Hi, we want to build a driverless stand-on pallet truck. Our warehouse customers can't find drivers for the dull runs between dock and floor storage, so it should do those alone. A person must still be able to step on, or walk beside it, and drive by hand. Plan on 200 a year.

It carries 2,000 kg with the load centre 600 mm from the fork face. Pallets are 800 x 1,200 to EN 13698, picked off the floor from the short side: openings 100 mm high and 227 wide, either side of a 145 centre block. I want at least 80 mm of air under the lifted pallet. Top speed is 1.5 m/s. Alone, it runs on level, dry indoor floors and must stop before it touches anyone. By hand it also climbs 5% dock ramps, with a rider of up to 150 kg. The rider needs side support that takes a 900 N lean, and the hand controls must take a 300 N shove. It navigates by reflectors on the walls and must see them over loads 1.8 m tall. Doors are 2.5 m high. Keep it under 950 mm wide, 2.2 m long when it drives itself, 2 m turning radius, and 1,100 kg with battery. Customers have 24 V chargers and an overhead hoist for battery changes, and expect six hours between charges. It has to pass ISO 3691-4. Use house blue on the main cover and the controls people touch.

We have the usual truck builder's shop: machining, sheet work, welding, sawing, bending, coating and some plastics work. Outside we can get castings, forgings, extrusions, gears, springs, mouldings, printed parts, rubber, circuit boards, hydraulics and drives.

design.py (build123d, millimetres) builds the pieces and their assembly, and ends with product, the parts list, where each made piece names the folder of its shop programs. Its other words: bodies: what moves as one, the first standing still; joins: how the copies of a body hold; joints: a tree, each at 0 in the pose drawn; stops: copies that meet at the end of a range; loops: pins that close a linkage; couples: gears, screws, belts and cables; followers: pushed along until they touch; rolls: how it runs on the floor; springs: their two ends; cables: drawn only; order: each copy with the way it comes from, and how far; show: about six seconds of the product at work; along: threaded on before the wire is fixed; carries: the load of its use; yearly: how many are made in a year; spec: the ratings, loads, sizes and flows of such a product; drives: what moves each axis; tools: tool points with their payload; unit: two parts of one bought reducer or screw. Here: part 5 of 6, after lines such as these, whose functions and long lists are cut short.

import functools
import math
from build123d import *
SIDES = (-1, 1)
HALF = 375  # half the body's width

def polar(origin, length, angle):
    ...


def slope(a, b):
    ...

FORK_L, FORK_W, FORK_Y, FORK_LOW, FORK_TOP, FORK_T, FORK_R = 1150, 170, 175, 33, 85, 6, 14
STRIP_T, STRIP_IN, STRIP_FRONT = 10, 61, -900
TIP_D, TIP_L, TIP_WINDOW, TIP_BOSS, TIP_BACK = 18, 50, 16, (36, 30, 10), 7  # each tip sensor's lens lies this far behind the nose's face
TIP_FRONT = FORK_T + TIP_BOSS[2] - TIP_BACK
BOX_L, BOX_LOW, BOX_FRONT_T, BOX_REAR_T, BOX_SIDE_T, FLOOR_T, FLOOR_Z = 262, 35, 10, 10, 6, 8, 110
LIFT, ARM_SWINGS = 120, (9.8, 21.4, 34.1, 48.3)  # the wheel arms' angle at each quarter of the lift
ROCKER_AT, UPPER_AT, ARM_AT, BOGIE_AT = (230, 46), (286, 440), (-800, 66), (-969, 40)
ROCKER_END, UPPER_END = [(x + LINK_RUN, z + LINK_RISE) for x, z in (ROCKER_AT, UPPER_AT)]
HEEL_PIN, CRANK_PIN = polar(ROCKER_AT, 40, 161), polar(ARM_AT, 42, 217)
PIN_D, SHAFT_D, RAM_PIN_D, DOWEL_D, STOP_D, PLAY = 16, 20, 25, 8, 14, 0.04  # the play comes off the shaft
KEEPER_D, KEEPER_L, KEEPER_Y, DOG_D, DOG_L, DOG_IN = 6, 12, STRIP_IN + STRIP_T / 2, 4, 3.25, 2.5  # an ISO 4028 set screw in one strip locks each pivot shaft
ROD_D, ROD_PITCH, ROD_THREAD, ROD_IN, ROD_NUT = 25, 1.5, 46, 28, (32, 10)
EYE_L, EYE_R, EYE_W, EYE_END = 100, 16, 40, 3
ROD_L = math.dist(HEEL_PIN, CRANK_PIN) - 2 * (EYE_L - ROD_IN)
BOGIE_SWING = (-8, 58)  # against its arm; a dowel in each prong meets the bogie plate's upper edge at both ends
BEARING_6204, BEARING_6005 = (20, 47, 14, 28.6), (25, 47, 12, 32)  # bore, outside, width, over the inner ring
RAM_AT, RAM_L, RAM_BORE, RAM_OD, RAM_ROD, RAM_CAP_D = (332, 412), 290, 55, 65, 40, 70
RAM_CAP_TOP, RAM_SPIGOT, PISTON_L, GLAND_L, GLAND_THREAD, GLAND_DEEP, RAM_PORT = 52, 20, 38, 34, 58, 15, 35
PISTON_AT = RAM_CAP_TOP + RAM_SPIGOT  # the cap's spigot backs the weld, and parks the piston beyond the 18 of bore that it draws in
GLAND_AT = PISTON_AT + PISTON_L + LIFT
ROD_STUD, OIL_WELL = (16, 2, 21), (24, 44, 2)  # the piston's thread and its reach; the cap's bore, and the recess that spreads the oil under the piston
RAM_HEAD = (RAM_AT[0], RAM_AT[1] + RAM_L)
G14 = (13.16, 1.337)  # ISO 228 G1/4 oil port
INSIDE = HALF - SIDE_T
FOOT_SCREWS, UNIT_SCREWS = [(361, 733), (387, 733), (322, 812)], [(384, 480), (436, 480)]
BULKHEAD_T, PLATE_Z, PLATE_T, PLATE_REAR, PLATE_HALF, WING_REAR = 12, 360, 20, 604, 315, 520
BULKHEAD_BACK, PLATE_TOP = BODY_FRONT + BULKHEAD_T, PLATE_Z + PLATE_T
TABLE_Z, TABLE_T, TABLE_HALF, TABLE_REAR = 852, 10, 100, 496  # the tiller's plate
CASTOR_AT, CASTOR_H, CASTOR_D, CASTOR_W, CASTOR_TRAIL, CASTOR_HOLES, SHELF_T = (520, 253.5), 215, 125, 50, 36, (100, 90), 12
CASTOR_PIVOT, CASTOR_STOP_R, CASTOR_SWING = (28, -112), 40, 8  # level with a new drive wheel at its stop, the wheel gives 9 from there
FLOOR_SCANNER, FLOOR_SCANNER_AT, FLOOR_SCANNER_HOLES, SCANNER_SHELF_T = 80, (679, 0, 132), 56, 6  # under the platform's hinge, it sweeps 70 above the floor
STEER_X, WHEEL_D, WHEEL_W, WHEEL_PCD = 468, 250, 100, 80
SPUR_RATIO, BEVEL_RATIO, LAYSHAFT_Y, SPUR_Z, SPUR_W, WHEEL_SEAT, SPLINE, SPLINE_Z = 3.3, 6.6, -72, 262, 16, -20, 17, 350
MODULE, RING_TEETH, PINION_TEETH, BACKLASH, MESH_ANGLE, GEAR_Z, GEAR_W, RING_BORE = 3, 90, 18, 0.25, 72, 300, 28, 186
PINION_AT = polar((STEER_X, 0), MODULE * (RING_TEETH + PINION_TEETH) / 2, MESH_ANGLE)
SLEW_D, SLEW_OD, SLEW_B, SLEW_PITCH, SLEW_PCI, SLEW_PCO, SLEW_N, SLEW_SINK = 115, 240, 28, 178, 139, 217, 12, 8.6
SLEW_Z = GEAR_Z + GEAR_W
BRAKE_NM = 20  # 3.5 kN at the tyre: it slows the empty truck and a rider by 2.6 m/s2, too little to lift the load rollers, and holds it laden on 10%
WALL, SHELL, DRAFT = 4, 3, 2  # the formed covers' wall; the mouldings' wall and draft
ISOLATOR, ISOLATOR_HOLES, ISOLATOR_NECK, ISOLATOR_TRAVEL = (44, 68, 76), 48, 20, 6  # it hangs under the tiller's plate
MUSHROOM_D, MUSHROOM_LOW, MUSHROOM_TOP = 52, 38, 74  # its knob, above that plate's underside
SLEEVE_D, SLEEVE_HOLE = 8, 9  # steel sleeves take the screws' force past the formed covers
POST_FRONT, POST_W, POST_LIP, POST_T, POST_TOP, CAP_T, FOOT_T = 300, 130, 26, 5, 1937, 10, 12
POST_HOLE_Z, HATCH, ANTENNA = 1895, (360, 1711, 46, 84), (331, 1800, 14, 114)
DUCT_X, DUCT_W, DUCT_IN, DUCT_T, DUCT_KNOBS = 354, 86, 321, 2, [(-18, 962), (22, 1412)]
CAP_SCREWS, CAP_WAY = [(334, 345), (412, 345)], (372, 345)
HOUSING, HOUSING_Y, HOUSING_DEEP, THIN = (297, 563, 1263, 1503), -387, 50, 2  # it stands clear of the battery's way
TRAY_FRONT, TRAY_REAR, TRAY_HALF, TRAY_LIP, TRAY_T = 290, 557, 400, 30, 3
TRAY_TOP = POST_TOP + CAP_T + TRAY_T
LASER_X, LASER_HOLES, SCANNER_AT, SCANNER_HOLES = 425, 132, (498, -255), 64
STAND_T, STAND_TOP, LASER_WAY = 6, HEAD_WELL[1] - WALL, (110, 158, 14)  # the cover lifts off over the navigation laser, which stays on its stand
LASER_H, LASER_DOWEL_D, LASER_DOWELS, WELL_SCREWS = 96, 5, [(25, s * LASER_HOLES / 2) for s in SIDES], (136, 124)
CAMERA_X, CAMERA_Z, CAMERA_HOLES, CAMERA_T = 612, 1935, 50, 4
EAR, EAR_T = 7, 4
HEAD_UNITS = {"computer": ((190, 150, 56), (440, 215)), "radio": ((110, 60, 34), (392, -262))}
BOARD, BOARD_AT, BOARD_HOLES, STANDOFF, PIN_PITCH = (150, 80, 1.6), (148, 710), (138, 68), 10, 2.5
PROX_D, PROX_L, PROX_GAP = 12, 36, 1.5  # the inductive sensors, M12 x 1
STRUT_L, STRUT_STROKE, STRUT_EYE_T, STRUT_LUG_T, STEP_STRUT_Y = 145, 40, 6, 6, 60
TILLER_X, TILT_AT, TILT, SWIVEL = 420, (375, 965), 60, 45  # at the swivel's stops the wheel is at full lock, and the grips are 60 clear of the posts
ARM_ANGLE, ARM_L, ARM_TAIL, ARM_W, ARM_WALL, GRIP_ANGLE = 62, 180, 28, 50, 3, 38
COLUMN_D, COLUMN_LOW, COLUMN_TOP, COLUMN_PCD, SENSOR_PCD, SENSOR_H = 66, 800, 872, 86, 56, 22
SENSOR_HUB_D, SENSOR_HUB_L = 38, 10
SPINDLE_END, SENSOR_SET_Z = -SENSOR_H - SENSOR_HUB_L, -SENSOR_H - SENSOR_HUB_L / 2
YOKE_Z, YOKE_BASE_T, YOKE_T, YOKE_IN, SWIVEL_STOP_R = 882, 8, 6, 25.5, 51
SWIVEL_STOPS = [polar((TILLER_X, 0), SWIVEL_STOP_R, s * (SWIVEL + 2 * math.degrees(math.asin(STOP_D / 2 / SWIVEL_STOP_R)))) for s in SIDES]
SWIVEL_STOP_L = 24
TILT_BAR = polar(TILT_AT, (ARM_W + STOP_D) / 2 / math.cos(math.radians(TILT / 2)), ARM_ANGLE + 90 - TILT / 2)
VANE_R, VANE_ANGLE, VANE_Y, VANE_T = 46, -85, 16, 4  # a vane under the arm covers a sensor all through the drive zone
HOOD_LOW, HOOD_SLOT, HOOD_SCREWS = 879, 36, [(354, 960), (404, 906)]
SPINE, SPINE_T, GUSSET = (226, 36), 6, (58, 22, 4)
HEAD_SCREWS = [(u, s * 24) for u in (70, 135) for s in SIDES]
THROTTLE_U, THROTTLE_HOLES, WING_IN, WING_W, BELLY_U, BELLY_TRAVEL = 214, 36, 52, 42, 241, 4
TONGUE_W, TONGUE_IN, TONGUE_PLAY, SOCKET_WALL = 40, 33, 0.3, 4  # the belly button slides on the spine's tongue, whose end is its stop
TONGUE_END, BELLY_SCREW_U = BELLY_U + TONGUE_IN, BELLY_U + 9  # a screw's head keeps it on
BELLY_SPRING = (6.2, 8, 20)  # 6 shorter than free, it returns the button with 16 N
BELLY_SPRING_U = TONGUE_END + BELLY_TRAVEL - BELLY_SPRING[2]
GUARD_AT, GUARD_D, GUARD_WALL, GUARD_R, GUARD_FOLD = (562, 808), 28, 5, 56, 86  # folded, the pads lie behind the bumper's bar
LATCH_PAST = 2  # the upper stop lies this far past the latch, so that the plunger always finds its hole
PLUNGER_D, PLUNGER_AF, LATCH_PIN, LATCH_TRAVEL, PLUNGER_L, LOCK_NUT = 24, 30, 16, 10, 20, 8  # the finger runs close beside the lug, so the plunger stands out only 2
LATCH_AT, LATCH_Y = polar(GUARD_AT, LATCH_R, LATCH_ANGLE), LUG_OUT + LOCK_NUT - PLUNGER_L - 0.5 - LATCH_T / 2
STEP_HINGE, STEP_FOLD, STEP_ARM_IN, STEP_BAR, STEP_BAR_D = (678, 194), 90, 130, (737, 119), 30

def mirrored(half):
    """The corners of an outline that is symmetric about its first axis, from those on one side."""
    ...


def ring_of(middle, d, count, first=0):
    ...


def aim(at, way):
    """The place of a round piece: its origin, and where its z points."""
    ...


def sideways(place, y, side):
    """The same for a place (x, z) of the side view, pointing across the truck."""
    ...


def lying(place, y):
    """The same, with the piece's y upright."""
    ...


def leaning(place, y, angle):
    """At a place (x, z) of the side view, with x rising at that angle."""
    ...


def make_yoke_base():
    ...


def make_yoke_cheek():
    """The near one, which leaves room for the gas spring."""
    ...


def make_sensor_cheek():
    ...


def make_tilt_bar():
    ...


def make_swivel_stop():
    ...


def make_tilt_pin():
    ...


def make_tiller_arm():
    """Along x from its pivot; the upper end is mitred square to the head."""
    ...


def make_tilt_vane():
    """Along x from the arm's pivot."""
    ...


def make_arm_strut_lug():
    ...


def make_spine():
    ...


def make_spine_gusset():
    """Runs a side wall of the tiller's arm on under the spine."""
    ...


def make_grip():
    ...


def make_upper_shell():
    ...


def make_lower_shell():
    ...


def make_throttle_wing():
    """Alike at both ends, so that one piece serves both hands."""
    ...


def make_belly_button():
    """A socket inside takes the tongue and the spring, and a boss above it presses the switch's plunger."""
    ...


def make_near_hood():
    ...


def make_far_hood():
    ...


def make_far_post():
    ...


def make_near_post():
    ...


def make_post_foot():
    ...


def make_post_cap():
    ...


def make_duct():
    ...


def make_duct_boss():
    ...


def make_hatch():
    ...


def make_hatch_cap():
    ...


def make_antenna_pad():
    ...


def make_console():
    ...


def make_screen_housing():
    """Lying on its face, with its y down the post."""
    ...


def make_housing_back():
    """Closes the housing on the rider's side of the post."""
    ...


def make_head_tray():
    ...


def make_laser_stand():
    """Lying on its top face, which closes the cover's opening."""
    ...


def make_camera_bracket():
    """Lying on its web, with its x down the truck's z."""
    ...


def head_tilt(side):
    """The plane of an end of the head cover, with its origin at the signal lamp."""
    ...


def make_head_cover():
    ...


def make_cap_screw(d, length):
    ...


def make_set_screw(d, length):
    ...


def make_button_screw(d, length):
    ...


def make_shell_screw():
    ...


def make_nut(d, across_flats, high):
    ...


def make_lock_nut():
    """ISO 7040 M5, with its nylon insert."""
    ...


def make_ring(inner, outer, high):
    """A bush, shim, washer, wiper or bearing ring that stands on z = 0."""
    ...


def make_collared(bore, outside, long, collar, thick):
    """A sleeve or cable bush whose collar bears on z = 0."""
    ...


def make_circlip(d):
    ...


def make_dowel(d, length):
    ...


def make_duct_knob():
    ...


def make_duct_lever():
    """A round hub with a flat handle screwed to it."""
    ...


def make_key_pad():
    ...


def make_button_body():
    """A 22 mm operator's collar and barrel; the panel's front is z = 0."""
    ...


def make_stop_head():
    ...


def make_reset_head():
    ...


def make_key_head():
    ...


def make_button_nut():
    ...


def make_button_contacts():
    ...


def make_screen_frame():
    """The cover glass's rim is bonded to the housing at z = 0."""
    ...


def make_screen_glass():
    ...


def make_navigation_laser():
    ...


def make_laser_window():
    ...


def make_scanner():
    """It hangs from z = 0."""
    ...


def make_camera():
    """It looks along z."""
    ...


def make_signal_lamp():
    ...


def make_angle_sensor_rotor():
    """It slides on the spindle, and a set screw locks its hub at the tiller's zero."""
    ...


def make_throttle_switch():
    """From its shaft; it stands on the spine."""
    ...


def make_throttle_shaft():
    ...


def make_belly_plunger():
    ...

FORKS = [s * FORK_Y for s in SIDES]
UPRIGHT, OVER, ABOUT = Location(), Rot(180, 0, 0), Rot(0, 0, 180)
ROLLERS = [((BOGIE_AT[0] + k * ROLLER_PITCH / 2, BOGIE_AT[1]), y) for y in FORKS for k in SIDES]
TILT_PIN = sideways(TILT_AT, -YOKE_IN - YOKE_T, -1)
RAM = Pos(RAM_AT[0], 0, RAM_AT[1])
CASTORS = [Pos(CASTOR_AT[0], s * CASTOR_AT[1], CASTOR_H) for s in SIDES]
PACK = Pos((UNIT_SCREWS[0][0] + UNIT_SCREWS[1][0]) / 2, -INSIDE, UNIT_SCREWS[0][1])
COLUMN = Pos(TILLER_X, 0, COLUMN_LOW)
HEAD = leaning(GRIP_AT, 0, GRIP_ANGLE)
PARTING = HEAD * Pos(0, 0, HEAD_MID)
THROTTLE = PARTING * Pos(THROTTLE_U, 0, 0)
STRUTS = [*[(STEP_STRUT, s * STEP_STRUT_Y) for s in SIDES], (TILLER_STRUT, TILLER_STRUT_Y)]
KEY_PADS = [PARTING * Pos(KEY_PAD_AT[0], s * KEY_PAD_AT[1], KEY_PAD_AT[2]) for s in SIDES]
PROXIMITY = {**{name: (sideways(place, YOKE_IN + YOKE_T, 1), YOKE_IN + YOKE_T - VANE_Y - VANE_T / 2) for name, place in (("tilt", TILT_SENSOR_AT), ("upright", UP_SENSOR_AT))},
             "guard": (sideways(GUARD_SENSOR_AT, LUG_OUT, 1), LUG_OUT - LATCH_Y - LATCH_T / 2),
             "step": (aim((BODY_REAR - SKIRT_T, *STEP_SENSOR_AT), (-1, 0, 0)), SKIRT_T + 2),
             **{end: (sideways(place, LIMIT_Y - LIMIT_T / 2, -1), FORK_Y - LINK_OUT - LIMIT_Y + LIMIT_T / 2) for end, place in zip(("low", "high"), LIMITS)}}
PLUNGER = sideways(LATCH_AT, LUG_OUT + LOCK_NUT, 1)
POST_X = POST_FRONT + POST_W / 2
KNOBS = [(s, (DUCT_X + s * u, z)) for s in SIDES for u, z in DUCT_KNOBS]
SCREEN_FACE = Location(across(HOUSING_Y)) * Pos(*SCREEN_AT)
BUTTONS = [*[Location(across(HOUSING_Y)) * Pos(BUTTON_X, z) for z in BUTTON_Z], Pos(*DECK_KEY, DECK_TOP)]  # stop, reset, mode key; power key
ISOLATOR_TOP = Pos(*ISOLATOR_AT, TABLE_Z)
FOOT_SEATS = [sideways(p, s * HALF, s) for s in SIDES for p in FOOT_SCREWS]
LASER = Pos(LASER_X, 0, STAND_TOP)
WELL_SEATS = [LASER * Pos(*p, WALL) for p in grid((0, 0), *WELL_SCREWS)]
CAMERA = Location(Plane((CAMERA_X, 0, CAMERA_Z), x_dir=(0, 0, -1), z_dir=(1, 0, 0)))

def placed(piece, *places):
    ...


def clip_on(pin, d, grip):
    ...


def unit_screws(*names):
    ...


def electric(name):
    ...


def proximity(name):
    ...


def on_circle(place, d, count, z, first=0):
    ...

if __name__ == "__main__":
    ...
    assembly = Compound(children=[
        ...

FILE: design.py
        COLUMN * make_angle_sensor_rotor(),  # Angle sensor rotor-1
        COLUMN * aim((BEARING_6005[0] / 2 + 6, 0, SENSOR_SET_Z), (1, 0, 0)) * make_set_screw(4, 6),  # Sensor set screw-1
        *placed(make_cap_screw(4, 30), *on_circle(COLUMN * OVER, SENSOR_PCD, 2, SENSOR_H, 90)),  # Sensor screw
        *placed(make_swivel_stop(), *[Pos(*p, TABLE_Z) for p in SWIVEL_STOPS], Pos(TILLER_X + SWIVEL_STOP_R, 0, YOKE_Z + YOKE_BASE_T - SWIVEL_STOP_L)),  # Swivel stop
        Pos(TILLER_X, 0, YOKE_Z) * make_yoke_base(),  # Yoke base-1
        Pos(0, -YOKE_IN - YOKE_T / 2, 0) * make_yoke_cheek(),  # Yoke cheek-1
        Pos(0, YOKE_IN + YOKE_T / 2, 0) * make_sensor_cheek(),  # Sensor cheek-1
        lying(TILT_BAR, 0) * make_tilt_bar(),  # Tilt bar-1
        TILT_PIN * make_tilt_pin(),  # Tilt pin-1
        clip_on(TILT_PIN, PIN_D, 2 * (YOKE_IN + YOKE_T)) * make_circlip(PIN_D),  # Tilt clip-1
        UPRIGHT * make_near_hood(),  # Near hood-1
        UPRIGHT * make_far_hood(),  # Far hood-1
        *placed(make_cap_screw(5, 8), *[sideways(p, s * (YOKE_IN + YOKE_T + SHELL), s) for s in SIDES for p in HOOD_SCREWS]),  # Hood screw
        leaning(TILT_AT, 0, ARM_ANGLE) * make_tiller_arm(),  # Tiller arm-1
        Pos(0, -(ARM_W + STRUT_LUG_T) / 2, 0) * make_arm_strut_lug(),  # Arm strut lug-1
        leaning(TILT_AT, VANE_Y, ARM_ANGLE) * make_tilt_vane(),  # Tilt vane-1
        proximity("tilt"),  # Tilt sensor-1
        proximity("upright"),  # Upright sensor-1
        HEAD * make_spine(),  # Spine-1
        *placed(make_spine_gusset(), *[HEAD * Pos(0, s * (ARM_W - GUSSET[2]) / 2, 0) for s in SIDES]),  # Spine gusset
        *placed(make_grip(), PARTING * OVER, PARTING),  # Grip
        PARTING * make_upper_shell(),  # Upper shell-1
        *placed(make_key_pad(), *KEY_PADS),  # Key pad
        PARTING * make_lower_shell(),  # Lower shell-1
        *placed(make_shell_screw(), *[HEAD * Pos(*p, -SPINE_T / 2 - SHELL) * OVER for p in HEAD_SCREWS]),  # Shell screw
        THROTTLE * make_throttle_switch(),  # Throttle switch-1
        THROTTLE * make_throttle_shaft(),  # Throttle shaft-1
        THROTTLE * make_belly_plunger(),  # Belly plunger-1
        *placed(make_cap_screw(4, 12), *[HEAD * Pos(THROTTLE_U - 2, s * THROTTLE_HOLES / 2, -SPINE_T / 2) * OVER for s in SIDES]),  # Switch screw
        *placed(make_throttle_wing(), *[THROTTLE * Pos(0, s * (WING_IN + WING_W / 2), 0) for s in SIDES]),  # Throttle wing
        PARTING * Pos(BELLY_U, 0, 0) * make_belly_button(),  # Belly button-1
        HEAD * aim((BELLY_SPRING_U, 0, 0), (1, 0, 0)) * make_ring(*BELLY_SPRING),  # Belly spring-1
        HEAD * Pos(BELLY_SCREW_U, 0, -SPINE_T / 2) * OVER * make_cap_screw(4, 6),  # Belly screw-1
        # Gantry
        Pos(POST_X, -HALF, 0) * make_near_post(),  # Near post-1
        Pos(POST_X, HALF, 0) * ABOUT * make_far_post(),  # Far post-1
        *placed(make_post_foot(), *[Pos(0, s * (INSIDE - FOOT_T / 2), 0) for s in SIDES]),  # Post foot
        *placed(make_post_cap(), *[Pos(0, 0, POST_TOP + CAP_T / 2) * turn for turn in (OVER, UPRIGHT)]),  # Post cap
        *placed(make_ring(8.4, 16, 1.6), *FOOT_SEATS[:2], *FOOT_SEATS[3:5]),  # Foot washer
        *placed(make_ring(8.4, 22, 1.6), *FOOT_SEATS[2::3]),  # Wide washer
        *placed(make_button_screw(8, 16), *[seat * Pos(0, 0, 1.6) for seat in FOOT_SEATS]),  # Foot screw
        *placed(make_duct(), Pos(DUCT_X, -DUCT_IN, 0) * ABOUT, Pos(DUCT_X, DUCT_IN, 0)),  # Duct
        *placed(make_duct_boss(), *[sideways(p, s * (DUCT_IN + DUCT_T), -s) for s, p in KNOBS]),  # Duct boss
        *placed(make_duct_knob(), *[sideways(p, s * DUCT_IN, -s) for s, p in KNOBS[::2]]),  # Duct knob
        *placed(make_duct_lever(), *[leaning(p, s * DUCT_IN, 0) * Rot(s * 90, 0, 0) for s, p in KNOBS[1::2]]),  # Duct lever
        leaning(HATCH, -HALF, 0) * make_hatch(),  # Hatch-1
        leaning(HATCH, -HALF - TRAY_T, 0) * make_hatch_cap(),  # Hatch cap-1
        leaning(ANTENNA, -HALF, 0) * make_antenna_pad(),  # Antenna pad-1
        Pos(0, HOUSING_Y, 0) * make_console(),  # Console-1
        Pos(0, HOUSING_Y, 0) * Rot(-90, 0, 0) * make_screen_housing(),  # Screen housing-1
        Pos(0, HOUSING_Y + HOUSING_DEEP, 0) * make_housing_back(),  # Housing back-1
        SCREEN_FACE * make_screen_frame(),  # Screen frame-1
        SCREEN_FACE * Pos(0, 0, 1) * make_screen_glass(),  # Screen glass-1
        BUTTONS[0] * make_button_body(),  # Stop body-1
        BUTTONS[0] * make_stop_head(),  # Stop head-1
        BUTTONS[0] * make_button_contacts(),  # Stop contacts-1
        BUTTONS[1] * make_button_body(),  # Reset body-1
        BUTTONS[1] * make_reset_head(),  # Reset head-1
        BUTTONS[1] * make_button_contacts(),  # Reset contacts-1
        *placed(make_button_body(), *BUTTONS[2:]),  # Key body
        *placed(make_key_head(), *BUTTONS[2:]),  # Key head
        *placed(make_button_contacts(), *BUTTONS[2:]),  # Key contacts
        *placed(make_button_nut(), *[place * Pos(0, 0, -panel) for place, panel in zip(BUTTONS, 3 * [THIN] + [WALL])]),  # Button nut
        # Sensor head
        Pos(0, 0, TRAY_TOP) * OVER * make_head_tray(),  # Head tray-1
        LASER * OVER * make_laser_stand(),  # Laser stand-1
        CAMERA * OVER * make_camera_bracket(),  # Camera bracket-1
        *placed(make_collared(26, 30.6, TRAY_T + CAP_T + 2, 36, 2), *[Pos(CAP_WAY[0], s * CAP_WAY[1], TRAY_TOP) for s in SIDES]),  # Cable bush
        *placed(make_cap_screw(8, 12), *[Pos(*p, TRAY_TOP) for p in mirrored(CAP_SCREWS)]),  # Tray screw
        electric("computer"),  # Computer-1
        electric("radio"),  # Radio-1
        *placed(make_cap_screw(5, 14), *unit_screws(*HEAD_UNITS)),  # Head unit screw
        *placed(make_lock_nut(), *[head * Pos(0, 0, -EAR_T - TRAY_T) * OVER for head in unit_screws(*HEAD_UNITS)]),  # Head unit nut
        Pos(*SCANNER_AT, TRAY_TOP - TRAY_T) * make_scanner(),  # Scanner-1
        *placed(make_cap_screw(5, 10), *on_circle(Pos(*SCANNER_AT), SCANNER_HOLES, 2, TRAY_TOP, 90)),  # Scanner screw
        CAMERA * make_camera(),  # Camera-1
        *placed(make_cap_screw(4, 30), *on_circle(CAMERA, CAMERA_HOLES, 2, 26, 90)),  # Camera screw
        UPRIGHT * make_head_cover(),  # Head cover-1
        *placed(make_signal_lamp(), *[Location(head_tilt(s)) for s in SIDES]),  # Signal lamp
        *placed(make_nut(12, 17, 4), *[Location(head_tilt(s).offset(-WALL)) * OVER for s in SIDES]),  # Lamp nut
        *placed(make_collared(6.4, SLEEVE_D, WALL, 16, 1), *WELL_SEATS),  # Well sleeve
        *placed(make_button_screw(6, 12), *[seat * Pos(0, 0, 1) for seat in WELL_SEATS]),  # Well screw
        *placed(make_dowel(LASER_DOWEL_D, 10), *[LASER * Pos(*p, -STAND_T) for p in LASER_DOWELS]),  # Laser dowel
        LASER * make_navigation_laser(),  # Navigation laser-1
        LASER * Pos(0, 0, LASER_H) * make_laser_window(),  # Laser window-1
        *placed(make_cap_screw(6, 12), *on_circle(LASER, LASER_HOLES, 2, 5, 90)),  # Laser screw
    ])


# ---------------------------------------------------------------- Product

DARK, BLACK, BLUE = "#3c3c3f paint", "#2c2c2e plastic", "#2020d8 plastic"
UP, DOWN, FORE, AFT, NEAR, FAR = (0, 0, 1), (0, 0, -1), (-1, 0, 0), (1, 0, 0), (0, -1, 0), (0, 1, 0)
OUT = {1: NEAR, 2: FAR}  # outward, for the first and second of a pair
IN = {1: FAR, 2: NEAR}
PAIR = (1, 2)


def made(material, finish, *names, **more):
    return {name: {"folder": name.lower().replace(" ", "_"), "material": material, "finish": finish, **more} for name in names}


def standard(size, *names):
    return {name: {"bought": size} for name in names}


def bought(sold_as, *parts, **more):
    """Each part is (name, material, finish, grams) and then its threads."""
    return {name: {"bought": sold_as, "material": material, "finish": finish, "grams": grams, **({"threads": threads} if threads else {}), **more}
            for name, material, finish, grams, *threads in parts}

def thread(male, d, pitch, start, end):
    return {"male": male, "d": d, "pitch": pitch, "from": list(start), "to": list(end)}


def taps(d, pitch, places, z0, z1):
    return [thread(False, d, pitch, (x, y, z0), (x, y, z1)) for x, y in places]


def stud(d, pitch, z0, z1):
    return thread(True, d, pitch, (0, 0, z0), (0, 0, z1))


def some(name, *numbers):
    return [f"{name}-{n}" for n in numbers]


def every(name, count, first=1):
    return some(name, *range(first, first + count))


def one(*names):
    return [f"{name}-1" for name in names]


def two(name, k):
    """The two copies on the first or second side, where there are four."""
    return some(name, 2 * k - 1, 2 * k)


def joined(how, first, *others):
    return [[first, other, how] for other in others]


def point(place, *local):
    return [round(v, 3) for v in (place * Pos(*local or (0, 0, 0))).position]


def way_of(place, *local):
    return [round(a - b, 4) for a, b in zip((place * Pos(*local)).position, place.position)]


def hinge(name, on, moves, at, axis, span=None, **more):
    return {"name": name, "type": "hinge", "on": on, "moves": moves, "at": list(at), "axis": list(axis), **({"range": list(span)} if span else {}), **more}


def slide(name, on, moves, at, axis, span, **more):
    return {**hinge(name, on, moves, at, axis, span, **more), "type": "slide"}


def pin_at(place, y=0):
    return [place[0], y, place[1]]


def put(copies, way=UP, travel=60, **more):
    return {"put": [copies] if isinstance(copies, str) else copies, "from": list(way), "travel": travel, **more}


def put_by(copies, *path):
    return {"put": [copies] if isinstance(copies, str) else copies, "path": [list(move) for move in path]}


def group(name, *steps):
    return {"group": name, "steps": list(steps)}


def times(way, length):
    return [v * length for v in way]


MOTOR_NAME = f"AC traction motor 24 V 2 kW, 12.7 N m to 1500 rpm, 2600 rpm at most, with {BRAKE_NM} N m spring-applied brake and safety encoder with two separate outputs"
BARREL = stud(22, 1.5, -0.5, -14)
COMPOSITE = ("steel with bronze and PTFE lining", "tin-plated steel")
GLAND_TOP = GLAND_AT + GLAND_L

PIECES = {
    **made("structural steel S355", DARK, "Fork strip", "Lift horn", "Box lug", "Rocker cheek", "Rocker tie", "Link plate", "Hub", "Rocker lug", "Link lug", "Ram lug",
           "Drive plate", "Plate wing", "Step arm", "Step bracket", "Step bar", "Step plate", "Step rim", "Near guard arm", "Far guard arm", "Ram cap", "Box rear",
           "Guard shaft", "Bumper", "Latch hub", "Latch finger", "Latch bar", "Swivel stop", "Tilt bar", "Yoke cheek", "Sensor cheek", "Tiller arm", "Spine", "Spine gusset", "Near post", "Far post", "Post foot"),
    **made("mild steel S235", DARK, "Fork", "Fork nose", "Tip boss", "Bulkhead", "Skirt", "Skirt rib", "Side plate", "Cover tab", "Castor shelf", "Castor post", "Limit bracket", "Tiller table", "Skirt strut lug", "Bumper stay",
           "Bumper block", "Bumper lug", "Box front", "Box floor", "Box side", "Door batten", "Box door", "Box lid", "Lid rib", "Conduit", "Lead plate", "Fold ledge", "Step ramp", "Step strut lug",
           "Tiller spindle", "Yoke base", "Arm strut lug", "Post cap", "Duct", "Scanner shelf", "Battery stop", "Pole plate", "Tilt vane",
           "Duct boss", "Hatch", "Hatch cap", "Antenna pad", "Console", "Screen housing", "Housing back", "Head tray", "Laser stand", "Camera bracket"),
    **made("structural steel S355", DARK, "Guard lug", threads=[thread(False, PLUNGER_D, 1.5, pin_at(LATCH_AT, -STRIP_T / 2), pin_at(LATCH_AT, STRIP_T / 2))]),
    **made("structural steel S355", "zinc steel", "Bogie plate", "Step pin", "Pin flag"),
    **made("alloy steel 42CrMo4", "zinc steel", "Rod eye", "Heel eye", threads=[thread(False, ROD_D, ROD_PITCH, (EYE_L, 0, 0), (EYE_L - ROD_IN - 6, 0, 0))]),
    **made("alloy steel 42CrMo4", "zinc steel", "Pull rod", threads=[thread(True, ROD_D, ROD_PITCH, (x, 0, 0), (x + s * ROD_THREAD, 0, 0)) for x, s in ((0, 1), (ROD_L, -1))]),
    **made("alloy steel 42CrMo4", "blackened steel", "Pivot shaft", "Link pin", "Rod pin", "Bogie pin", "Ram pin", "Tilt pin", "Roller axle", "Ring gear", "Pinion"),
    **made("alloy steel 42CrMo4", DARK, "Wheel arm"),  # the foundry tempers it before it is bored
    **made("structural steel S355", DARK, "Ram barrel", threads=taps(GLAND_THREAD, 1.5, [(0, 0)], GLAND_TOP, GLAND_TOP - GLAND_DEEP)),
    **made("steel C45", "chrome", "Ram rod", threads=[stud(*ROD_STUD[:2], PISTON_AT + PISTON_L - ROD_STUD[2], PISTON_AT + PISTON_L - 5)]),
    **made("cast iron", "steel", "Ram piston", threads=taps(*ROD_STUD[:2], [(0, 0)], PISTON_L, PISTON_L - ROD_STUD[2] - 3)),
    **made("cast iron", "steel", "Ram gland", threads=[stud(GLAND_THREAD, 1.5, GLAND_L - 16, GLAND_L - 4)]),
    **made("steel C45", "blackened steel", "Ring spacer", "Tiller column"),
    **made("aluminium 5052-H32", "aluminium", "Heat plate"),
    **made("ABS", BLUE, "Blue cover"),
    **made("ABS", BLACK, "Deck", "Head cover"),
    **made("ABS", BLACK, "Cowl", "Near hood", "Far hood", "Upper shell", "Lower shell"),
    **made("PA12", BLUE, "Throttle wing", "Belly button"),
    **made("mild steel S235", "#2020d8 paint", "Grip"),  # masked while the rest of the tiller's arm is coated
    **made("foam", "#2c2c2e rubber", "Pad half"),
    **made("rubber", "#343436 rubber", "Step mat"),
    **made("FR4", "green", "Interface board"),
    # Screws into metal, the piston and the gland are set with medium thread lock, which is not listed as a join
    **standard("ISO4026 M4x6", "Sensor set screw"), **standard("ISO4762 M4x6", "Board screw", "Belly screw"), **standard("ISO4762 M4x12", "Switch screw"), **standard("ISO4762 M4x30", "Sensor screw", "Camera screw"),
    **standard("ISO4762 M5x8", "Hood screw"), **standard("ISO4762 M5x10", "Scanner screw"), **standard("ISO4762 M5x12", "Unit screw"), **standard("ISO4762 M5x14", "Head unit screw", "Floor scanner screw"),
    **standard("ISO7040 M5", "Head unit nut"), **standard("ISO7380 M5x10", "Cowl screw", "Pad screw", "Flag screw"), **standard("ISO7089 M5", "Cowl washer"), **standard("ISO7089 M8", "Foot washer"),
    **standard("ISO10642 M5x20", "Isolator screw"), **standard("ISO4762 M6x12", "Laser screw"), **standard("ISO4762 M6x16", "Pinion screw"), **standard("ISO4762 M6x30", "Gearmotor screw"),
    **standard("ISO4762 M8x12", "Tray screw"), **standard("ISO4762 M8x14", "Bumper screw"), **standard("ISO4762 M8x60", "Gear screw"),
    **standard("ISO4762 M10x20", "Castor screw"), **standard("ISO4762 M10x35", "Motor screw"), **standard("ISO4762 M12x35", "Wheel screw"),
    **standard("ISO7380 M6x12", "Cover screw", "Deck screw", "Well screw"), **standard("ISO7380 M8x16", "Heat plate screw", "Pack screw", "Foot screw"),
    **standard("ISO10642 M6x12", "Door screw"), **standard("ISO10642 M6x20", "Column screw"), **standard("ISO10642 M8x45", "Slew screw"), **standard("TAPPING 4.2x50", "Shell screw"),
    **standard("ISO2338 5x10", "Laser dowel"), **standard("ISO2338 8x20", "Bogie stop"), **standard("ORING 50x2.5", "Gland O-ring"),
    **standard("BEARING 6204", "Roller inner ring", "Roller outer ring"), **standard("BEARING 6005", "Column inner ring", "Column outer ring"),
    **bought("shoulder screw 6 x 10, M5, ISO 7379, 12.9", ("Strut screw", "alloy steel 12.9", "blackened steel", 5.9, stud(5, 0.8, 0, -9.5))),
    **bought("shaft circlip DIN 471 16 x 1, groove 15.2 x 1.1", *[(name, "spring steel", "blackened steel", 0.8) for name in ("Link clip", "Step clip", "Tilt clip")], flexible=True),
    **bought("shaft circlip DIN 471 20 x 1.2, groove 19 x 1.3", *[(name, "spring steel", "blackened steel", 1.3) for name in ("Bogie clip", "Rod clip")], flexible=True),
    **bought("shaft circlip DIN 471 25 x 1.2, groove 23.9 x 1.3", *[(name, "spring steel", "blackened steel", 1.8) for name in ("Ram clip", "Spindle clip")], flexible=True),
    **bought("slotted spring pin ISO 8752 8 x 45, heavy duty, 43 kN", ("Guard pin", "spring steel", "blackened steel", 11)),
    **bought("socket set screw M6 x 12 with dog point, ISO 4028, 45H", ("Keeper screw", "alloy steel", "blackened steel", 1.7, stud(KEEPER_D, 1, 0, DOG_L - KEEPER_L))),
    **bought("flanged composite bush 30 x 34 x 16, flange 42", ("Guard bush", *COMPOSITE, 31)),
    **bought("wrapped composite bush 16 x 18 x 25", ("Lug bush", *COMPOSITE, 10)),
    **bought("wrapped composite bush 20 x 23 x 25", ("Pivot bush", *COMPOSITE, 19)),
    **bought("wrapped composite bush 20 x 23 x 20", ("Eye bush", *COMPOSITE, 15)),
    **bought("wrapped composite bush 20 x 23 x 10", ("Bogie bush", *COMPOSITE, 7.5)),
    **bought("thin hexagon nut M25 x 1.5, 32 across flats", ("Rod nut", "steel", "zinc steel", 33, *taps(ROD_D, ROD_PITCH, [(0, 0)], 0, ROD_NUT[1]))),
    **bought("thin hexagon nut M25 x 1.5 left-hand, 32 across flats", ("Heel nut", "steel", "zinc steel", 33, *taps(ROD_D, ROD_PITCH, [(0, 0)], 0, ROD_NUT[1]))),
    **bought("shim ring 20 x 28 x 1.5, steel, DIN 988", ("Hub shim", "steel", "steel", 3.5)),
    **bought("distance ring 20 x 28 x 7.5, steel", ("Rocker ring", "steel", "zinc steel", 17.5)),
    **bought("wide washer M8, 22 x 1.6", ("Wide washer", "steel", "#0c0c0c paint", 4)),
    **bought("shim ring 20 x 28 x 2, steel, DIN 988", ("Roller shim", "steel", "steel", 4.7)),
    **bought("penny washer M6, 30 x 1.5", ("Pinion washer", "steel", "zinc steel", 8)),
    **bought("parallel key DIN6885 A 6 x 6 x 25", ("Pinion key", "steel C45", "steel", 6.7)),
    **bought("brass board pillar M4, 10 high, with an 8 long stud", ("Standoff", "brass", "brass", 3.5, stud(4, 0.7, 0, -8), *taps(4, 0.7, [(0, 0)], STANDOFF, STANDOFF - 7))),
    **bought("steel hexagon pillar M5, 10 high, with an 8 long stud", ("Cowl pillar", "steel", "zinc steel", 4.5, stud(5, 0.8, 0, -8), *taps(5, 0.8, [(0, 0)], STANDOFF, STANDOFF - 7))),
    **bought("flanged compression limiter 6.4 x 8 x 4, flange 16", *[(name, "steel", "blackened steel", 1.9) for name in ("Deck sleeve", "Well sleeve")]),
    **bought("flanged compression limiter 6.4 x 8 x 4.6, flange 16", ("Cover sleeve", "steel", "blackened steel", 2)),
    **bought("flanged compression limiter 5.3 x 7 x 2, flange 12", ("Pad sleeve", "steel", "blackened steel", 0.9)),
    **bought("cable grommet 26 x 30 x 15, push-in", ("Cable bush", "rubber EPDM", "black rubber", 4)),
    **bought("cable grommet 16 x 20 x 22, push-in", ("Way bush", "rubber EPDM", "black rubber", 4)),
    **bought("cable grommet 9 x 13 x 5, push-in", ("Pole grommet", "rubber EPDM", "black rubber", 0.7)),
    **bought("cable grommet 5 x 8 x 5, push-in", ("Lead grommet", "rubber EPDM", "black rubber", 0.4)),
    **bought("star knob 40, M8x16 stud, DIN 6336", ("Duct knob", "PA6", "black plastic", 29, stud(8, 1.25, 0, -16))),
    **bought("clamping lever with a round hub 50 and a flat handle, M8x16 stud", ("Duct lever", "PA6", "black plastic", 40, stud(8, 1.25, 0, -16))),
    **bought("snap-in recessed pull, oval, 120 x 44", ("Door pull", "ABS", BLACK, 18)),
    **bought("index plunger M24x1.5, hardened pin 16, travel 10, no rest position", ("Plunger body", "steel", "zinc steel", 75, stud(PLUNGER_D, 1.5, -1, -PLUNGER_L)), ("Plunger pin", "steel", "black plastic", 80)),
    **bought("thin hexagon nut M24 x 1.5, 30 across flats", ("Plunger nut", "steel", "zinc steel", 22, *taps(PLUNGER_D, 1.5, [(0, 0)], 0, LOCK_NUT))),
    **bought("compression spring 0.9 x 8, free length 26, 2.7 N/mm, ends closed and ground", ("Belly spring", "spring steel", "zinc steel", 1)),
    **bought("gas spring with eyes 6/15, stroke 40, length 145, 400 N", ("Strut tube", "steel", "black paint", 45), ("Strut rod", "steel", "chrome", 23)),
    **bought("polyurethane load roller 80 x 70 on a steel core, seats for 6204, 600 kg", ("Load roller", "polyurethane on steel", "#8a5a20 plastic", 880)),
    **bought("polyurethane drive wheel 250 x 100 on a cast iron centre, 5 holes on 80, 1500 kg", ("Drive wheel", "polyurethane on cast iron", "#8a5a20 plastic", 14500)),
    **bought("sprung swivel castor 125 x 50 polyurethane, plate 130 x 116, 450 kg, with die spring of free length 51, 182 N/mm", ("Castor plate", "steel", "zinc steel", 1500),
             ("Castor fork", "steel", "zinc steel", 1300), ("Castor arm", "steel", "zinc steel", 750), ("Castor spring", "spring steel", "blue paint", 190),
             ("Castor wheel", "polyurethane on cast iron", "#8a5a20 plastic", 1900)),
    **bought("spur and bevel drive wheel gearbox 21.8:1, 800 N m peak, in oil", ("Gearbox case", "cast iron", "grey paint", 21000, *taps(8, 1.25, ring_of((0, 0), SLEW_PCO, SLEW_N), GEAR_Z, GEAR_Z - 16)),
             ("Gearbox input", "steel", "steel", 230), ("Gearbox layshaft", "steel", "steel", 1350),
             ("Gearbox output", "steel", "steel", 4400, *taps(12, 1.75, ring_of((0, 0), WHEEL_PCD, 5), WHEEL_SEAT, WHEEL_SEAT - 24))),
    **bought("bolted crossed roller bearing 115 x 240 x 28, static 135 kN", ("Slew outer ring", "bearing steel", "steel", 3971),
             ("Slew inner ring", "bearing steel", "steel", 2829, *taps(8, 1.25, ring_of((0, 0), SLEW_PCI, SLEW_N), SLEW_B, 0))),
    **bought(MOTOR_NAME, ("Traction stator", "steel", "black paint", 17000), ("Traction rotor", "steel", "steel", 9500), ("Traction brake", "steel", "zinc steel", 3600), ("Traction encoder", "PA6", "black plastic", 180)),
    **bought("steering servo motor 24 V 400 W, 1.27 N m, 3000 rpm, with planetary gearbox 50:1 and absolute encoder", ("Steering gearmotor", "steel", "black paint", 5600),
             ("Steering shaft", "steel", "steel", 290, *taps(6, 1, [(0, 0)], 0.5, 18))),
    **bought("hydraulic power pack 24 V 2 kW, 11 l/min, with 0.9 l tank, 140 bar relief, check and lowering valves",
             ("Power pack", "steel", "black paint", 11500, *[thread(False, 8, 1.25, (x - PACK.position.X, 0, 0), (x - PACK.position.X, 16, 0)) for x, _ in UNIT_SCREWS])),
    **bought("hose adaptor G1/4 x G1/4, ISO 1179", ("Hose adaptor", "steel", "zinc steel", 32, stud(*G14, 0, -12))),
    **bought("bonded seal G 1/4, 13.74 x 20.57 x 2.03, nitrile, 400 bar", ("Port seal", "steel", "zinc steel", 2.2)),
    **bought("hydraulic seal 45 x 55 x 7, symmetric polyurethane u-cup for piston or rod, 400 bar", ("Piston seal", "polyurethane rubber", "blue rubber", 5.3)),
    **bought("piston guide strip 9.5 x 1.5, bronze-filled PTFE, cut to length for a 55 bore", ("Guide strip", "PTFE", "#8a5a20 plastic", 7), flexible=True),
    **bought("rod wiper 40 x 48 x 4, NBR", ("Rod wiper", "rubber NBR", "black rubber", 2.6)),
    **bought("lead-acid traction battery 24 V 375 Ah in a steel tray, with insulated links and 320 A socket", ("Battery", "lead in a steel tray", "grey paint", 325000)),
    **bought("battery plug 24 V 320 A, keyed, with handle", ("Battery plug", "PA6", "red plastic", 480)),
    **bought("emergency battery disconnect switch 24 V 250 A, red mushroom, push to open, latching, with 2 NC auxiliary contacts",
             ("Isolator body", "PA6", "black plastic", 420, *taps(5, 0.8, ring_of((0, 0), ISOLATOR_HOLES, 2, 90), 0, -12)), ("Isolator stem", "steel", "zinc steel", 65, stud(8, 1.25, MUSHROOM_LOW, MUSHROOM_LOW + 12)),
             ("Isolator knob", "PA6", "red plastic", 45, *taps(8, 1.25, [(0, 0)], MUSHROOM_LOW, MUSHROOM_LOW + 14))),
    **bought("combined controller 24 V, AC traction 250 A and DC pump 200 A, CAN, two-channel safe torque off", ("Traction controller", "aluminium", "black plastic", 1700)),
    **bought("steering servo controller 24 V 40 A, CAN, two-channel angle input and safe torque off", ("Steering controller", "aluminium", "black plastic", 520)),
    **bought("main contactor 24 V 250 A, with mirror contact", ("Contactor", "PA6", "black plastic", 560)),
    **bought("fuse block 48 V with slow 200 A main, 40 A and 10 A fuses", ("Fuse block", "PA6", "black plastic", 190)),
    **bought("isolated DC converter 18-36 V to 24 V 8 A, short-circuit proof", ("Converter", "aluminium", "aluminium", 480)),
    **bought("fanless navigation computer 24 V 40 W, CAN and four Ethernet ports", ("Computer", "aluminium", "aluminium", 1900)),
    **bought("two-channel safety controller 24 V 6 W, PL d, CAN, 32 tested inputs, encoder input for safe speed and direction, two monitored force-guided relays 6 A", ("Safety controller", "PC", "yellow plastic", 620)),
    **bought("safety laser scanner 24 V 5 W, PL d, 270 degrees, 3 m protective field", ("Floor scanner", "aluminium", "#1c1c1e plastic", 600, *taps(5, 0.8, ring_of((0, 0), FLOOR_SCANNER_HOLES, 2, 90), 0, -10))),
    **bought("safety switching edge 25 x 20, ISO 13856-2, self-adhesive, with 8k2 end resistor", ("Safety edge", "rubber EPDM", "#343436 rubber", 420)),
    **bought("presence switch mat, 2 thick, self-adhesive, 24 V, closes at 250 N", ("Switch mat", "PVC", "black plastic", 480)),
    **bought("electronic horn 24 V 10 W, 100 dB", ("Sounder", "ABS", "black plastic", 120)),
    **bought("sealed membrane key pad, blue, three keys, self-adhesive, 24 V", ("Key pad", "PC", BLUE, 3)),
    **bought("wireless network client 24 V 5 W", ("Radio", "aluminium", "aluminium", 240)),
    **bought("navigation laser scanner 24 V 10 W, 270 degrees, 30 m", ("Navigation laser", "aluminium", "#2020d8 paint", 900), ("Laser window", "PC", "black plastic", 200)),
    **bought("obstacle laser scanner 24 V 6 W", ("Scanner", "PC", "#1c1c1e plastic", 520, *taps(5, 0.8, ring_of((0, 0), SCANNER_HOLES, 2, 90), 0, -10))),
    **bought("depth camera 24 V 5 W, Ethernet", ("Camera", "aluminium", "#505054 paint", 150)),
    **bought("LED turn signal lamp 24 V 1 W, smoked lens, M12 x 1 stem", ("Signal lamp", "PC", "#0c0c0c plastic", 14, stud(12, 1, 0, -16))),
    **bought("sensor nut M12 x 1", *[(name, "brass", "nickel", 4, *taps(12, 1, [(0, 0)], 0, 4)) for name in ("Lamp nut", "Limit nut")]),
    **bought("touch monitor 10 inch, 24 V 8 W, with self-adhesive rim", ("Screen frame", "glass on aluminium", "#58585a plastic", 620), ("Screen glass", "glass", "#989aa0 plastic", 80)),
    **bought("self-testing photoelectric safety sensor M18 x 1, 24 V, two OSSD outputs that are on while the way is clear, range set up to 1000 mm",
             ("Tip sensor", "brass", "nickel", 55, stud(TIP_D, 1, 0, -TIP_FRONT))),
    **bought("photoelectric sensor M18 x 1, 24 V PNP, background suppressed at 30 mm", ("Pallet sensor", "brass", "nickel", 55, stud(18, 1, 0, -BOX_FRONT_T))),
    **bought("inductive sensor M12 x 1, 24 V PNP, 4 mm", ("Limit sensor", "brass", "nickel", 25, stud(PROX_D, 1, 0, PROX_GAP - PROXIMITY["low"][1]))),
    **bought("inductive safety sensor M12 x 1, 24 V, PL d, 4 mm",
             *[(f"{name.title()} sensor", "brass", "nickel", 25, stud(PROX_D, 1, 0, PROX_GAP - PROXIMITY[name][1])) for name in ("tilt", "upright", "guard", "step")]),
    **bought("hollow shaft angle sensor, bore 25, 24 V, two channels", ("Angle sensor", "aluminium", "black plastic", 130),
             ("Angle sensor rotor", "aluminium", "aluminium", 32, thread(False, 4, 0.7, (SENSOR_HUB_D / 2, 0, SENSOR_SET_Z), (BEARING_6005[0] / 2, 0, SENSOR_SET_Z)))),
    **bought("tiller throttle switch 24 V, CAN, sprung to the middle, with belly switch and key inputs", ("Throttle switch", "PA6", "black plastic", 60, *taps(4, 0.7, [(-2, s * THROTTLE_HOLES / 2) for s in SIDES], -12.5, -5)),
             ("Throttle shaft", "steel", "steel", 68), ("Belly plunger", "acetal", "white plastic", 4)),
    **bought("emergency stop switch for a 22.3 hole, 40 mm red mushroom, latching, 2 NC, 24 V 6 A", ("Stop body", "PA6", "black plastic", 14, BARREL), ("Stop head", "PA6", "red plastic", 14), ("Stop contacts", "PA6", "grey plastic", 28)),
    **bought("reset push switch for a 22.3 hole, blue button, momentary, 1 NO, 24 V 6 A", ("Reset body", "PA6", "#909090 plastic", 12, BARREL), ("Reset head", "PC", BLUE, 3), ("Reset contacts", "PA6", "grey plastic", 30)),
    **bought("key switch for a 22.3 hole, 2 positions, 2 NO, 24 V 10 A, with blue plastic-covered key", ("Key body", "zinc", "chrome", 30, BARREL), ("Key head", "brass", BLUE, 14), ("Key contacts", "PA6", "grey plastic", 28)),
    **bought("panel nut M22 x 1.5", ("Button nut", "PA6", "grey plastic", 4, *taps(22, 1.5, [(0, 0)], 0, -6))),
}

SIDE_NAMES, CHEEKS = {1: "near", 2: "far"}, one("Yoke cheek", "Sensor cheek")
BODIES = {
    "frame": one("Bulkhead"),
    "forks": [*one("Box front", "Box rear", "Box floor", "Box lid", "Battery", "Battery plug", "Pallet sensor", "Lead plate", "Pole plate"), *every("Lead grommet", 3), *every("Lid rib", 3), *every("Door screw", 8),
              *[c for name in ("Fork strip", "Door batten", "Battery stop", "Pivot shaft", "Keeper screw") for c in every(name, 4)],
              *some("Lug bush", 3, 4), *[c for name in ("Fork", "Fork nose", "Tip boss", "Conduit", "Box side", "Lift horn", "Box lug", "Box door", "Door pull", "Pole grommet", "Tip sensor") for c in every(name, 2)], "Ram pin-2", "Ram clip-2"],
    "rocker": [*every("Hub", 2), "Rocker tie-1", *[c for name in ("Rocker cheek", "Pivot bush", "Hub shim", "Rod pin") for c in every(name, 4)], *every("Rod clip", 8)],
    "barrel": one("Ram cap", "Ram barrel", "Ram gland", "Gland O-ring", "Rod wiper", "Port seal", "Hose adaptor"),
    "piston": one("Ram rod", "Ram piston", "Piston seal", "Guide strip"),
    "turret": [*one("Gearbox case", "Ring gear", "Slew outer ring"), *every("Gear screw", SLEW_N)],
    "wheel": [*one("Gearbox output", "Drive wheel"), *every("Wheel screw", 5)],
    "layshaft": one("Gearbox layshaft"),
    "rotor": one("Traction rotor", "Gearbox input"),
    "pinion": one("Steering shaft", "Pinion key", "Pinion", "Pinion washer", "Pinion screw"),
    "platform": [*one("Step plate", "Step rim", "Switch mat", "Step mat", "Step ramp"), *every("Step strut lug", 2), *every("Step arm", 2), *some("Strut screw", 2, 4)],
    "guards": [*one("Latch hub", "Latch finger", "Near guard arm", "Far guard arm"), *every("Guard shaft", 2), *every("Guard pin", 4), *every("Pad half", 4), *every("Pad sleeve", 8), *every("Pad screw", 8)],
    "latch": one("Plunger pin"),
    "yoke": [*one("Tiller spindle", "Spindle clip", "Angle sensor rotor", "Sensor set screw", "Yoke base", "Tilt bar", "Tilt pin", "Tilt clip", "Near hood", "Far hood"), *every("Column inner ring", 2), *CHEEKS,
             *every("Hood screw", 4), "Swivel stop-3", "Strut screw-5", *one("Tilt sensor", "Upright sensor")],
    "tiller": [*one("Tiller arm", "Arm strut lug", "Tilt vane", "Spine", "Upper shell", "Lower shell", "Throttle switch", "Belly spring", "Belly screw"), *every("Spine gusset", 2), *every("Grip", 2), *every("Shell screw", 4),
               *every("Switch screw", 2), *every("Key pad", 2), "Strut screw-6"],
    "throttle": ["Throttle shaft-1", *every("Throttle wing", 2)],
    "belly": one("Belly button"),
    "belly switch": one("Belly plunger"),
    "reset": one("Reset head"),
    "stop": one("Stop head"),
    "isolator": one("Isolator stem", "Isolator knob"),
}
JOINTS = [
    hinge("steering", "frame", "turret", (STEER_X, 0, SLEW_Z + SLEW_B / 2), UP, (-90, 90)),
    hinge("traction", "turret", "wheel", (STEER_X, LAYSHAFT_Y, WHEEL_D / 2), FAR),
    hinge("layshaft", "turret", "layshaft", (STEER_X, LAYSHAFT_Y, SPUR_Z - 20), UP),
    hinge("rotor", "frame", "rotor", (STEER_X, 0, PLATE_TOP + 20), UP),
    hinge("pinion", "frame", "pinion", (*PINION_AT, PLATE_Z), UP),
    hinge("ram swing", "frame", "barrel", pin_at(RAM_AT), FAR),
    slide("lift", "barrel", "piston", point(RAM, 0, 0, GLAND_AT), UP, (0, LIFT)),
    hinge("rocker", "frame", "rocker", pin_at(ROCKER_END, -FORK_Y), FAR),
    hinge("fork heel", "rocker", "forks", pin_at(ROCKER_AT), FAR),
    hinge("platform", "frame", "platform", pin_at(STEP_HINGE), NEAR, (0, STEP_FOLD), holds_by=["Strut tube-1", "Strut rod-1"]),
    slide("latch", "frame", "latch", point(PLUNGER), FAR, (0, LATCH_TRAVEL)),
    hinge("guards", "frame", "guards", pin_at(GUARD_AT), FAR, (-LATCH_PAST, GUARD_FOLD), after={"latch": LATCH_TRAVEL}, holds_by=one("Plunger pin", "Latch finger")),
    hinge("swivel", "frame", "yoke", point(COLUMN), UP, (-SWIVEL, SWIVEL), holds_by="hand"),
    hinge("tilt", "yoke", "tiller", pin_at(TILT_AT), FAR, (0, TILT), holds_by=["Strut tube-3", "Strut rod-3"]),
    hinge("throttle", "tiller", "throttle", point(THROTTLE), FAR, (-25, 25), holds_by=one("Throttle switch", "Throttle shaft")),
    slide("belly", "tiller", "belly", point(HEAD, BELLY_U + TONGUE_IN / 2, 0, 0), way_of(HEAD, -1, 0, 0), (0, BELLY_TRAVEL)),
    slide("belly switch", "tiller", "belly switch", point(THROTTLE, 14, 0, 0), way_of(HEAD, -1, 0, 0), (0, BELLY_TRAVEL), holds_by=one("Throttle switch", "Belly plunger")),
    slide("reset", "frame", "reset", point(BUTTONS[1]), FAR, (0, 4)),
    slide("stop", "frame", "stop", point(BUTTONS[0]), FAR, (0, 5), holds_by=one("Stop body", "Stop head")),
    slide("isolator", "frame", "isolator", point(ISOLATOR_TOP), DOWN, (0, ISOLATOR_TRAVEL), holds_by=one("Isolator body", "Isolator stem")),
]
LOOPS = [{"between": ["piston", "forks"], "at": pin_at(RAM_HEAD), "axis": FAR}]
WHEELS = [["traction", "Drive wheel-1"]]
JOINS = [
    *joined("weld", "Bulkhead-1", *one("Skirt", "Drive plate", "Tiller table"), "Lead plate-2", *every("Side plate", 2), *every("Rocker lug", 2), *every("Ram lug", 2), *every("Guard lug", 2)),
    *joined("weld", "Drive plate-1", *every("Plate wing", 2), *every("Rocker lug", 2), *every("Link lug", 2), *every("Ram lug", 2), "Limit bracket-1"),
    *joined("weld", "Skirt-1", *every("Side plate", 2), *every("Castor shelf", 2), *every("Step bracket", 2), *every("Skirt strut lug", 2), *one("Scanner shelf", "Fold ledge")),
    *joined("weld", "Tiller table-1", *every("Guard lug", 2)),
    *joined("weld", "Step bar-1", *every("Step bracket", 2)),
    *joined("weld", "Bumper-1", *every("Bumper stay", 2), *every("Bumper block", 2)),
    *joined("glue", "Safety edge-1", "Bumper-1"),
    *joined("press", "Skirt-1", "Way bush-1"),
    *joined("press", "Drive plate-1", "Way bush-2"),
    *joined("press", "Pole plate-1", *every("Pole grommet", 2)),
    *joined("weld", "Box front-1", *every("Fork", 2), *every("Box side", 2), "Box floor-1", *every("Battery stop", 4)),
    *joined("weld", "Box floor-1", *every("Fork strip", 4)),
    *joined("weld", "Box rear-1", *one("Box floor", "Lead plate", "Pole plate"), *every("Fork strip", 4), *every("Box side", 2), *every("Battery stop", 4), *every("Lift horn", 2), *every("Box lug", 2)),
    *joined("weld", "Box lid-1", *every("Lid rib", 3)),
    *joined("rests", "Box lid-1", *every("Box side", 2)),
    *joined("rests", "Battery-1", "Box floor-1"),
    *joined("press", "Battery plug-1", "Battery-1"),  # it is held by its sprung contacts
    *joined("weld", "Rocker tie-1", *every("Rocker cheek", 4)),
    *joined("weld", "Ram cap-1", "Ram barrel-1"),
    *joined("weld", "Step plate-1", "Step rim-1", "Step ramp-1", *every("Step strut lug", 2), *every("Step arm", 2)),
    *[[arm, plate, "weld"] for arm in every("Step arm", 2) for plate in one("Step ramp", "Step rim")],
    *joined("glue", "Switch mat-1", *one("Step plate", "Step mat")),
    *joined("weld", "Latch hub-1", "Latch finger-1"),
    *joined("weld", "Tiller table-1", *every("Swivel stop", 2)),
    *joined("weld", "Yoke base-1", "Tiller spindle-1", "Swivel stop-3", *CHEEKS),
    *joined("weld", "Tilt bar-1", *CHEEKS),
    *joined("press", "Tiller column-1", *every("Column outer ring", 2)),
    *joined("press", "Tiller spindle-1", *every("Column inner ring", 2)),
    *joined("press", "Piston seal-1", "Ram piston-1"),  # it is stretched into its groove
    *joined("press", "Gland O-ring-1", "Ram gland-1"),  # it is stretched into its groove
    *joined("weld", "Tiller arm-1", *one("Arm strut lug", "Tilt vane", "Spine")),
    *joined("glue", "Upper shell-1", *every("Key pad", 2)),
    *joined("weld", "Spine-1", *every("Grip", 2)),
    *joined("glue", "Throttle shaft-1", *every("Throttle wing", 2)),
    *joined("weld", "Near post-1", *one("Hatch", "Antenna pad", "Console", "Screen housing")),
    *joined("weld", "Hatch-1", "Hatch cap-1"),
    *joined("weld", "Screen housing-1", *one("Console", "Housing back")),
    *joined("glue", "Screen frame-1", "Screen housing-1"),
    *joined("weld", "Head tray-1", *one("Laser stand", "Camera bracket")),
    *joined("press", "Laser stand-1", *every("Laser dowel", 2)),
]
for k, side in SIDE_NAMES.items():
    y, post, arm = FORKS[k - 1], f"{side.title()} post-1", f"{side.title()} guard arm-1"
    BODIES |= {
        f"{side} link": [*two("Link plate", k), *some("Link pin", k, k + 2), *some("Link clip", k, k + 2)],
        f"{side} rod": [f"Pull rod-{k}", f"Rod eye-{k}", f"Heel eye-{k}", *every("Eye bush", 4, 4 * k - 3), f"Rod nut-{k}", f"Heel nut-{k}"],
        f"{side} wheel arm": [f"Wheel arm-{k}", *two("Pivot bush", k + 2), f"Rod pin-{k + 4}", *two("Rod clip", k + 4), f"Bogie pin-{k}", f"Bogie clip-{k}", *two("Bogie stop", k)],
        f"{side} bogie": [*two("Bogie plate", k), *two("Bogie bush", k), *two("Roller axle", k), *every("Roller inner ring", 4, 4 * k - 3), *every("Roller shim", 4, 4 * k - 3)],
        f"{side} castor": [f"Castor fork-{k}", f"Castor spring-{k}"],
        f"{side} castor arm": [f"Castor arm-{k}"],
        f"{side} castor wheel": [f"Castor wheel-{k}"],
        f"key {k}": [f"Key head-{k}"],
    }
    JOINTS += [
        hinge(f"{side} link", "frame", f"{side} link", pin_at(UPPER_END, y), FAR),
        hinge(f"{side} rod", "rocker", f"{side} rod", pin_at(HEEL_PIN, y), FAR),
        hinge(f"{side} wheel arm", "forks", f"{side} wheel arm", pin_at(ARM_AT, y), FAR),
        hinge(f"{side} bogie", f"{side} wheel arm", f"{side} bogie", pin_at(BOGIE_AT, y), FAR, BOGIE_SWING, after={"lift": LIFT}, holds_by="load"),
        hinge(f"{side} castor", "frame", f"{side} castor", point(CASTORS[k - 1], 0, 0, -26), UP),
        hinge(f"{side} castor arm", f"{side} castor", f"{side} castor arm", point(CASTORS[k - 1], *pin_at(CASTOR_PIVOT)), FAR, (0, CASTOR_SWING)),
        hinge(f"{side} castor wheel", f"{side} castor arm", f"{side} castor wheel", point(CASTORS[k - 1], -CASTOR_TRAIL, 0, CASTOR_D / 2 - CASTOR_H), FAR),
        hinge(f"key {k}", "frame", f"key {k}", point(BUTTONS[k + 1]), way_of(BUTTONS[k + 1], *DOWN), (0, 90), holds_by=[f"Key body-{k}", f"Key head-{k}"]),
    ]
    LOOPS += [
        {"between": [f"{side} link", "forks"], "at": pin_at(UPPER_AT, y), "axis": FAR},
        {"between": [f"{side} rod", f"{side} wheel arm"], "at": pin_at(CRANK_PIN, y), "axis": FAR},
    ]
    WHEELS += [[f"{side} castor wheel", f"Castor wheel-{k}"]]
    JOINS += [
        *joined("weld", f"Side plate-{k}", f"Cover tab-{k}", f"Plate wing-{k}"),
        *joined("weld", f"Bumper block-{k}", f"Bumper lug-{k}"),
        *joined("weld", f"Bumper stay-{k}", f"Bumper lug-{k + 2}"),
        *joined("weld", f"Castor post-{k}", f"Castor shelf-{k}", "Drive plate-1"),
        *joined("weld", f"Fork-{k}", f"Fork nose-{k}", f"Conduit-{k}", *two("Fork strip", k)),
        *joined("weld", f"Fork nose-{k}", f"Tip boss-{k}"),
        *joined("press", f"Rod eye-{k}", *two("Eye bush", 2 * k - 1)),
        *joined("press", f"Heel eye-{k}", *two("Eye bush", 2 * k)),
        *joined("weld", f"Box side-{k}", *two("Door batten", k)),
        *joined("snap", f"Box door-{k}", f"Door pull-{k}"),
        *joined("weld", f"Hub-{k}", *two("Rocker cheek", k)),
        *joined("press", f"Hub-{k}", *two("Pivot bush", k)),
        *joined("press", f"Rocker lug-{k}", f"Pivot bush-{k + 8}"),
        *[[f"Lug bush-{k + 2 * n}", f"{lug}-{k}", "press"] for n, lug in enumerate(("Link lug", "Box lug"))],
        *[[axle, plate, "press"] for axle in two("Roller axle", k) for plate in two("Bogie plate", k)],
        *joined("press", f"Wheel arm-{k}", *two("Bogie stop", k), *two("Pivot bush", k + 2)),
        *joined("press", "Head tray-1", f"Cable bush-{k}"),
        *joined("press", f"Lead plate-{k}", *every("Lead grommet", 3, 3 * k - 2)),
        *joined("weld", "Skirt-1", f"Skirt rib-{k}"),
        *joined("press", f"Guard lug-{k}", f"Guard bush-{k}"),
        *joined("weld", f"Latch bar-{k}", *every("Guard lug", 2)),
        *joined("weld", f"Guard shaft-{k}", arm),
        *joined("weld", f"Step pin-{k}", f"Pin flag-{k}"),
        *[[pin, held, "press"] for pin in two("Guard pin", k) for held in ("Latch hub-1", f"Guard shaft-{k}")],
        *joined("weld", f"Spine gusset-{k}", *one("Spine", "Tiller arm")),
        *joined("weld", post, f"Post foot-{k}", f"Post cap-{k}", *two("Duct boss", k)),
    ]
for k, (axle, y) in enumerate(ROLLERS, 1):
    BODIES[f"roller {k}"] = [f"Load roller-{k}", *two("Roller outer ring", k)]
    JOINTS += [hinge(f"roller {k}", f"{SIDE_NAMES[(k + 1) // 2]} bogie", f"roller {k}", pin_at(axle, y), FAR)]
    WHEELS += [[f"roller {k}", f"Load roller-{k}"]]
    JOINS += [*joined("press", f"Load roller-{k}", *two("Roller outer ring", k)), *joined("press", f"Roller axle-{k}", *two("Roller inner ring", k)),
              *joined("press", f"Bogie plate-{k}", f"Bogie bush-{k}")]
for k, (name, moves, base) in enumerate((("near strut", "platform", "frame"), ("far strut", "platform", "frame"), ("tiller strut", "tiller", "yoke")), 1):
    (foot, eye), y = STRUTS[k - 1]
    BODIES |= {name: [f"Strut tube-{k}"], f"{name} rod": [f"Strut rod-{k}"]}
    JOINTS += [
        hinge(name, moves, name, pin_at(eye, y), FAR),
        slide(f"{name} rod", name, f"{name} rod", pin_at(polar(eye, 80, slope(eye, foot)), y), pin_at(polar((0, 0), 1, slope(eye, foot))),
              [round(STRUT_L - math.dist(foot, eye) - d, 1) for d in (STRUT_STROKE, 0)]),
    ]
    LOOPS += [{"between": [f"{name} rod", base], "at": pin_at(foot, y), "axis": FAR}]


def each(step):
    """The steps that a function gives for the first side and for the second."""
    return [s for k in PAIR for s in step(k)]


def pinned(pin, clip, way, travel=70):
    return [put(pin, way, travel), put(clip, times(way, -1), 12)]


def from_both_sides(name, k, travel):
    return [put(copy, way, travel) for copy, way in zip(two(name, k), (NEAR, FAR))]


def rod_pinned(n, way):
    return [put(f"Rod pin-{n}", way, 100), *from_both_sides("Rod clip", n, 12)]
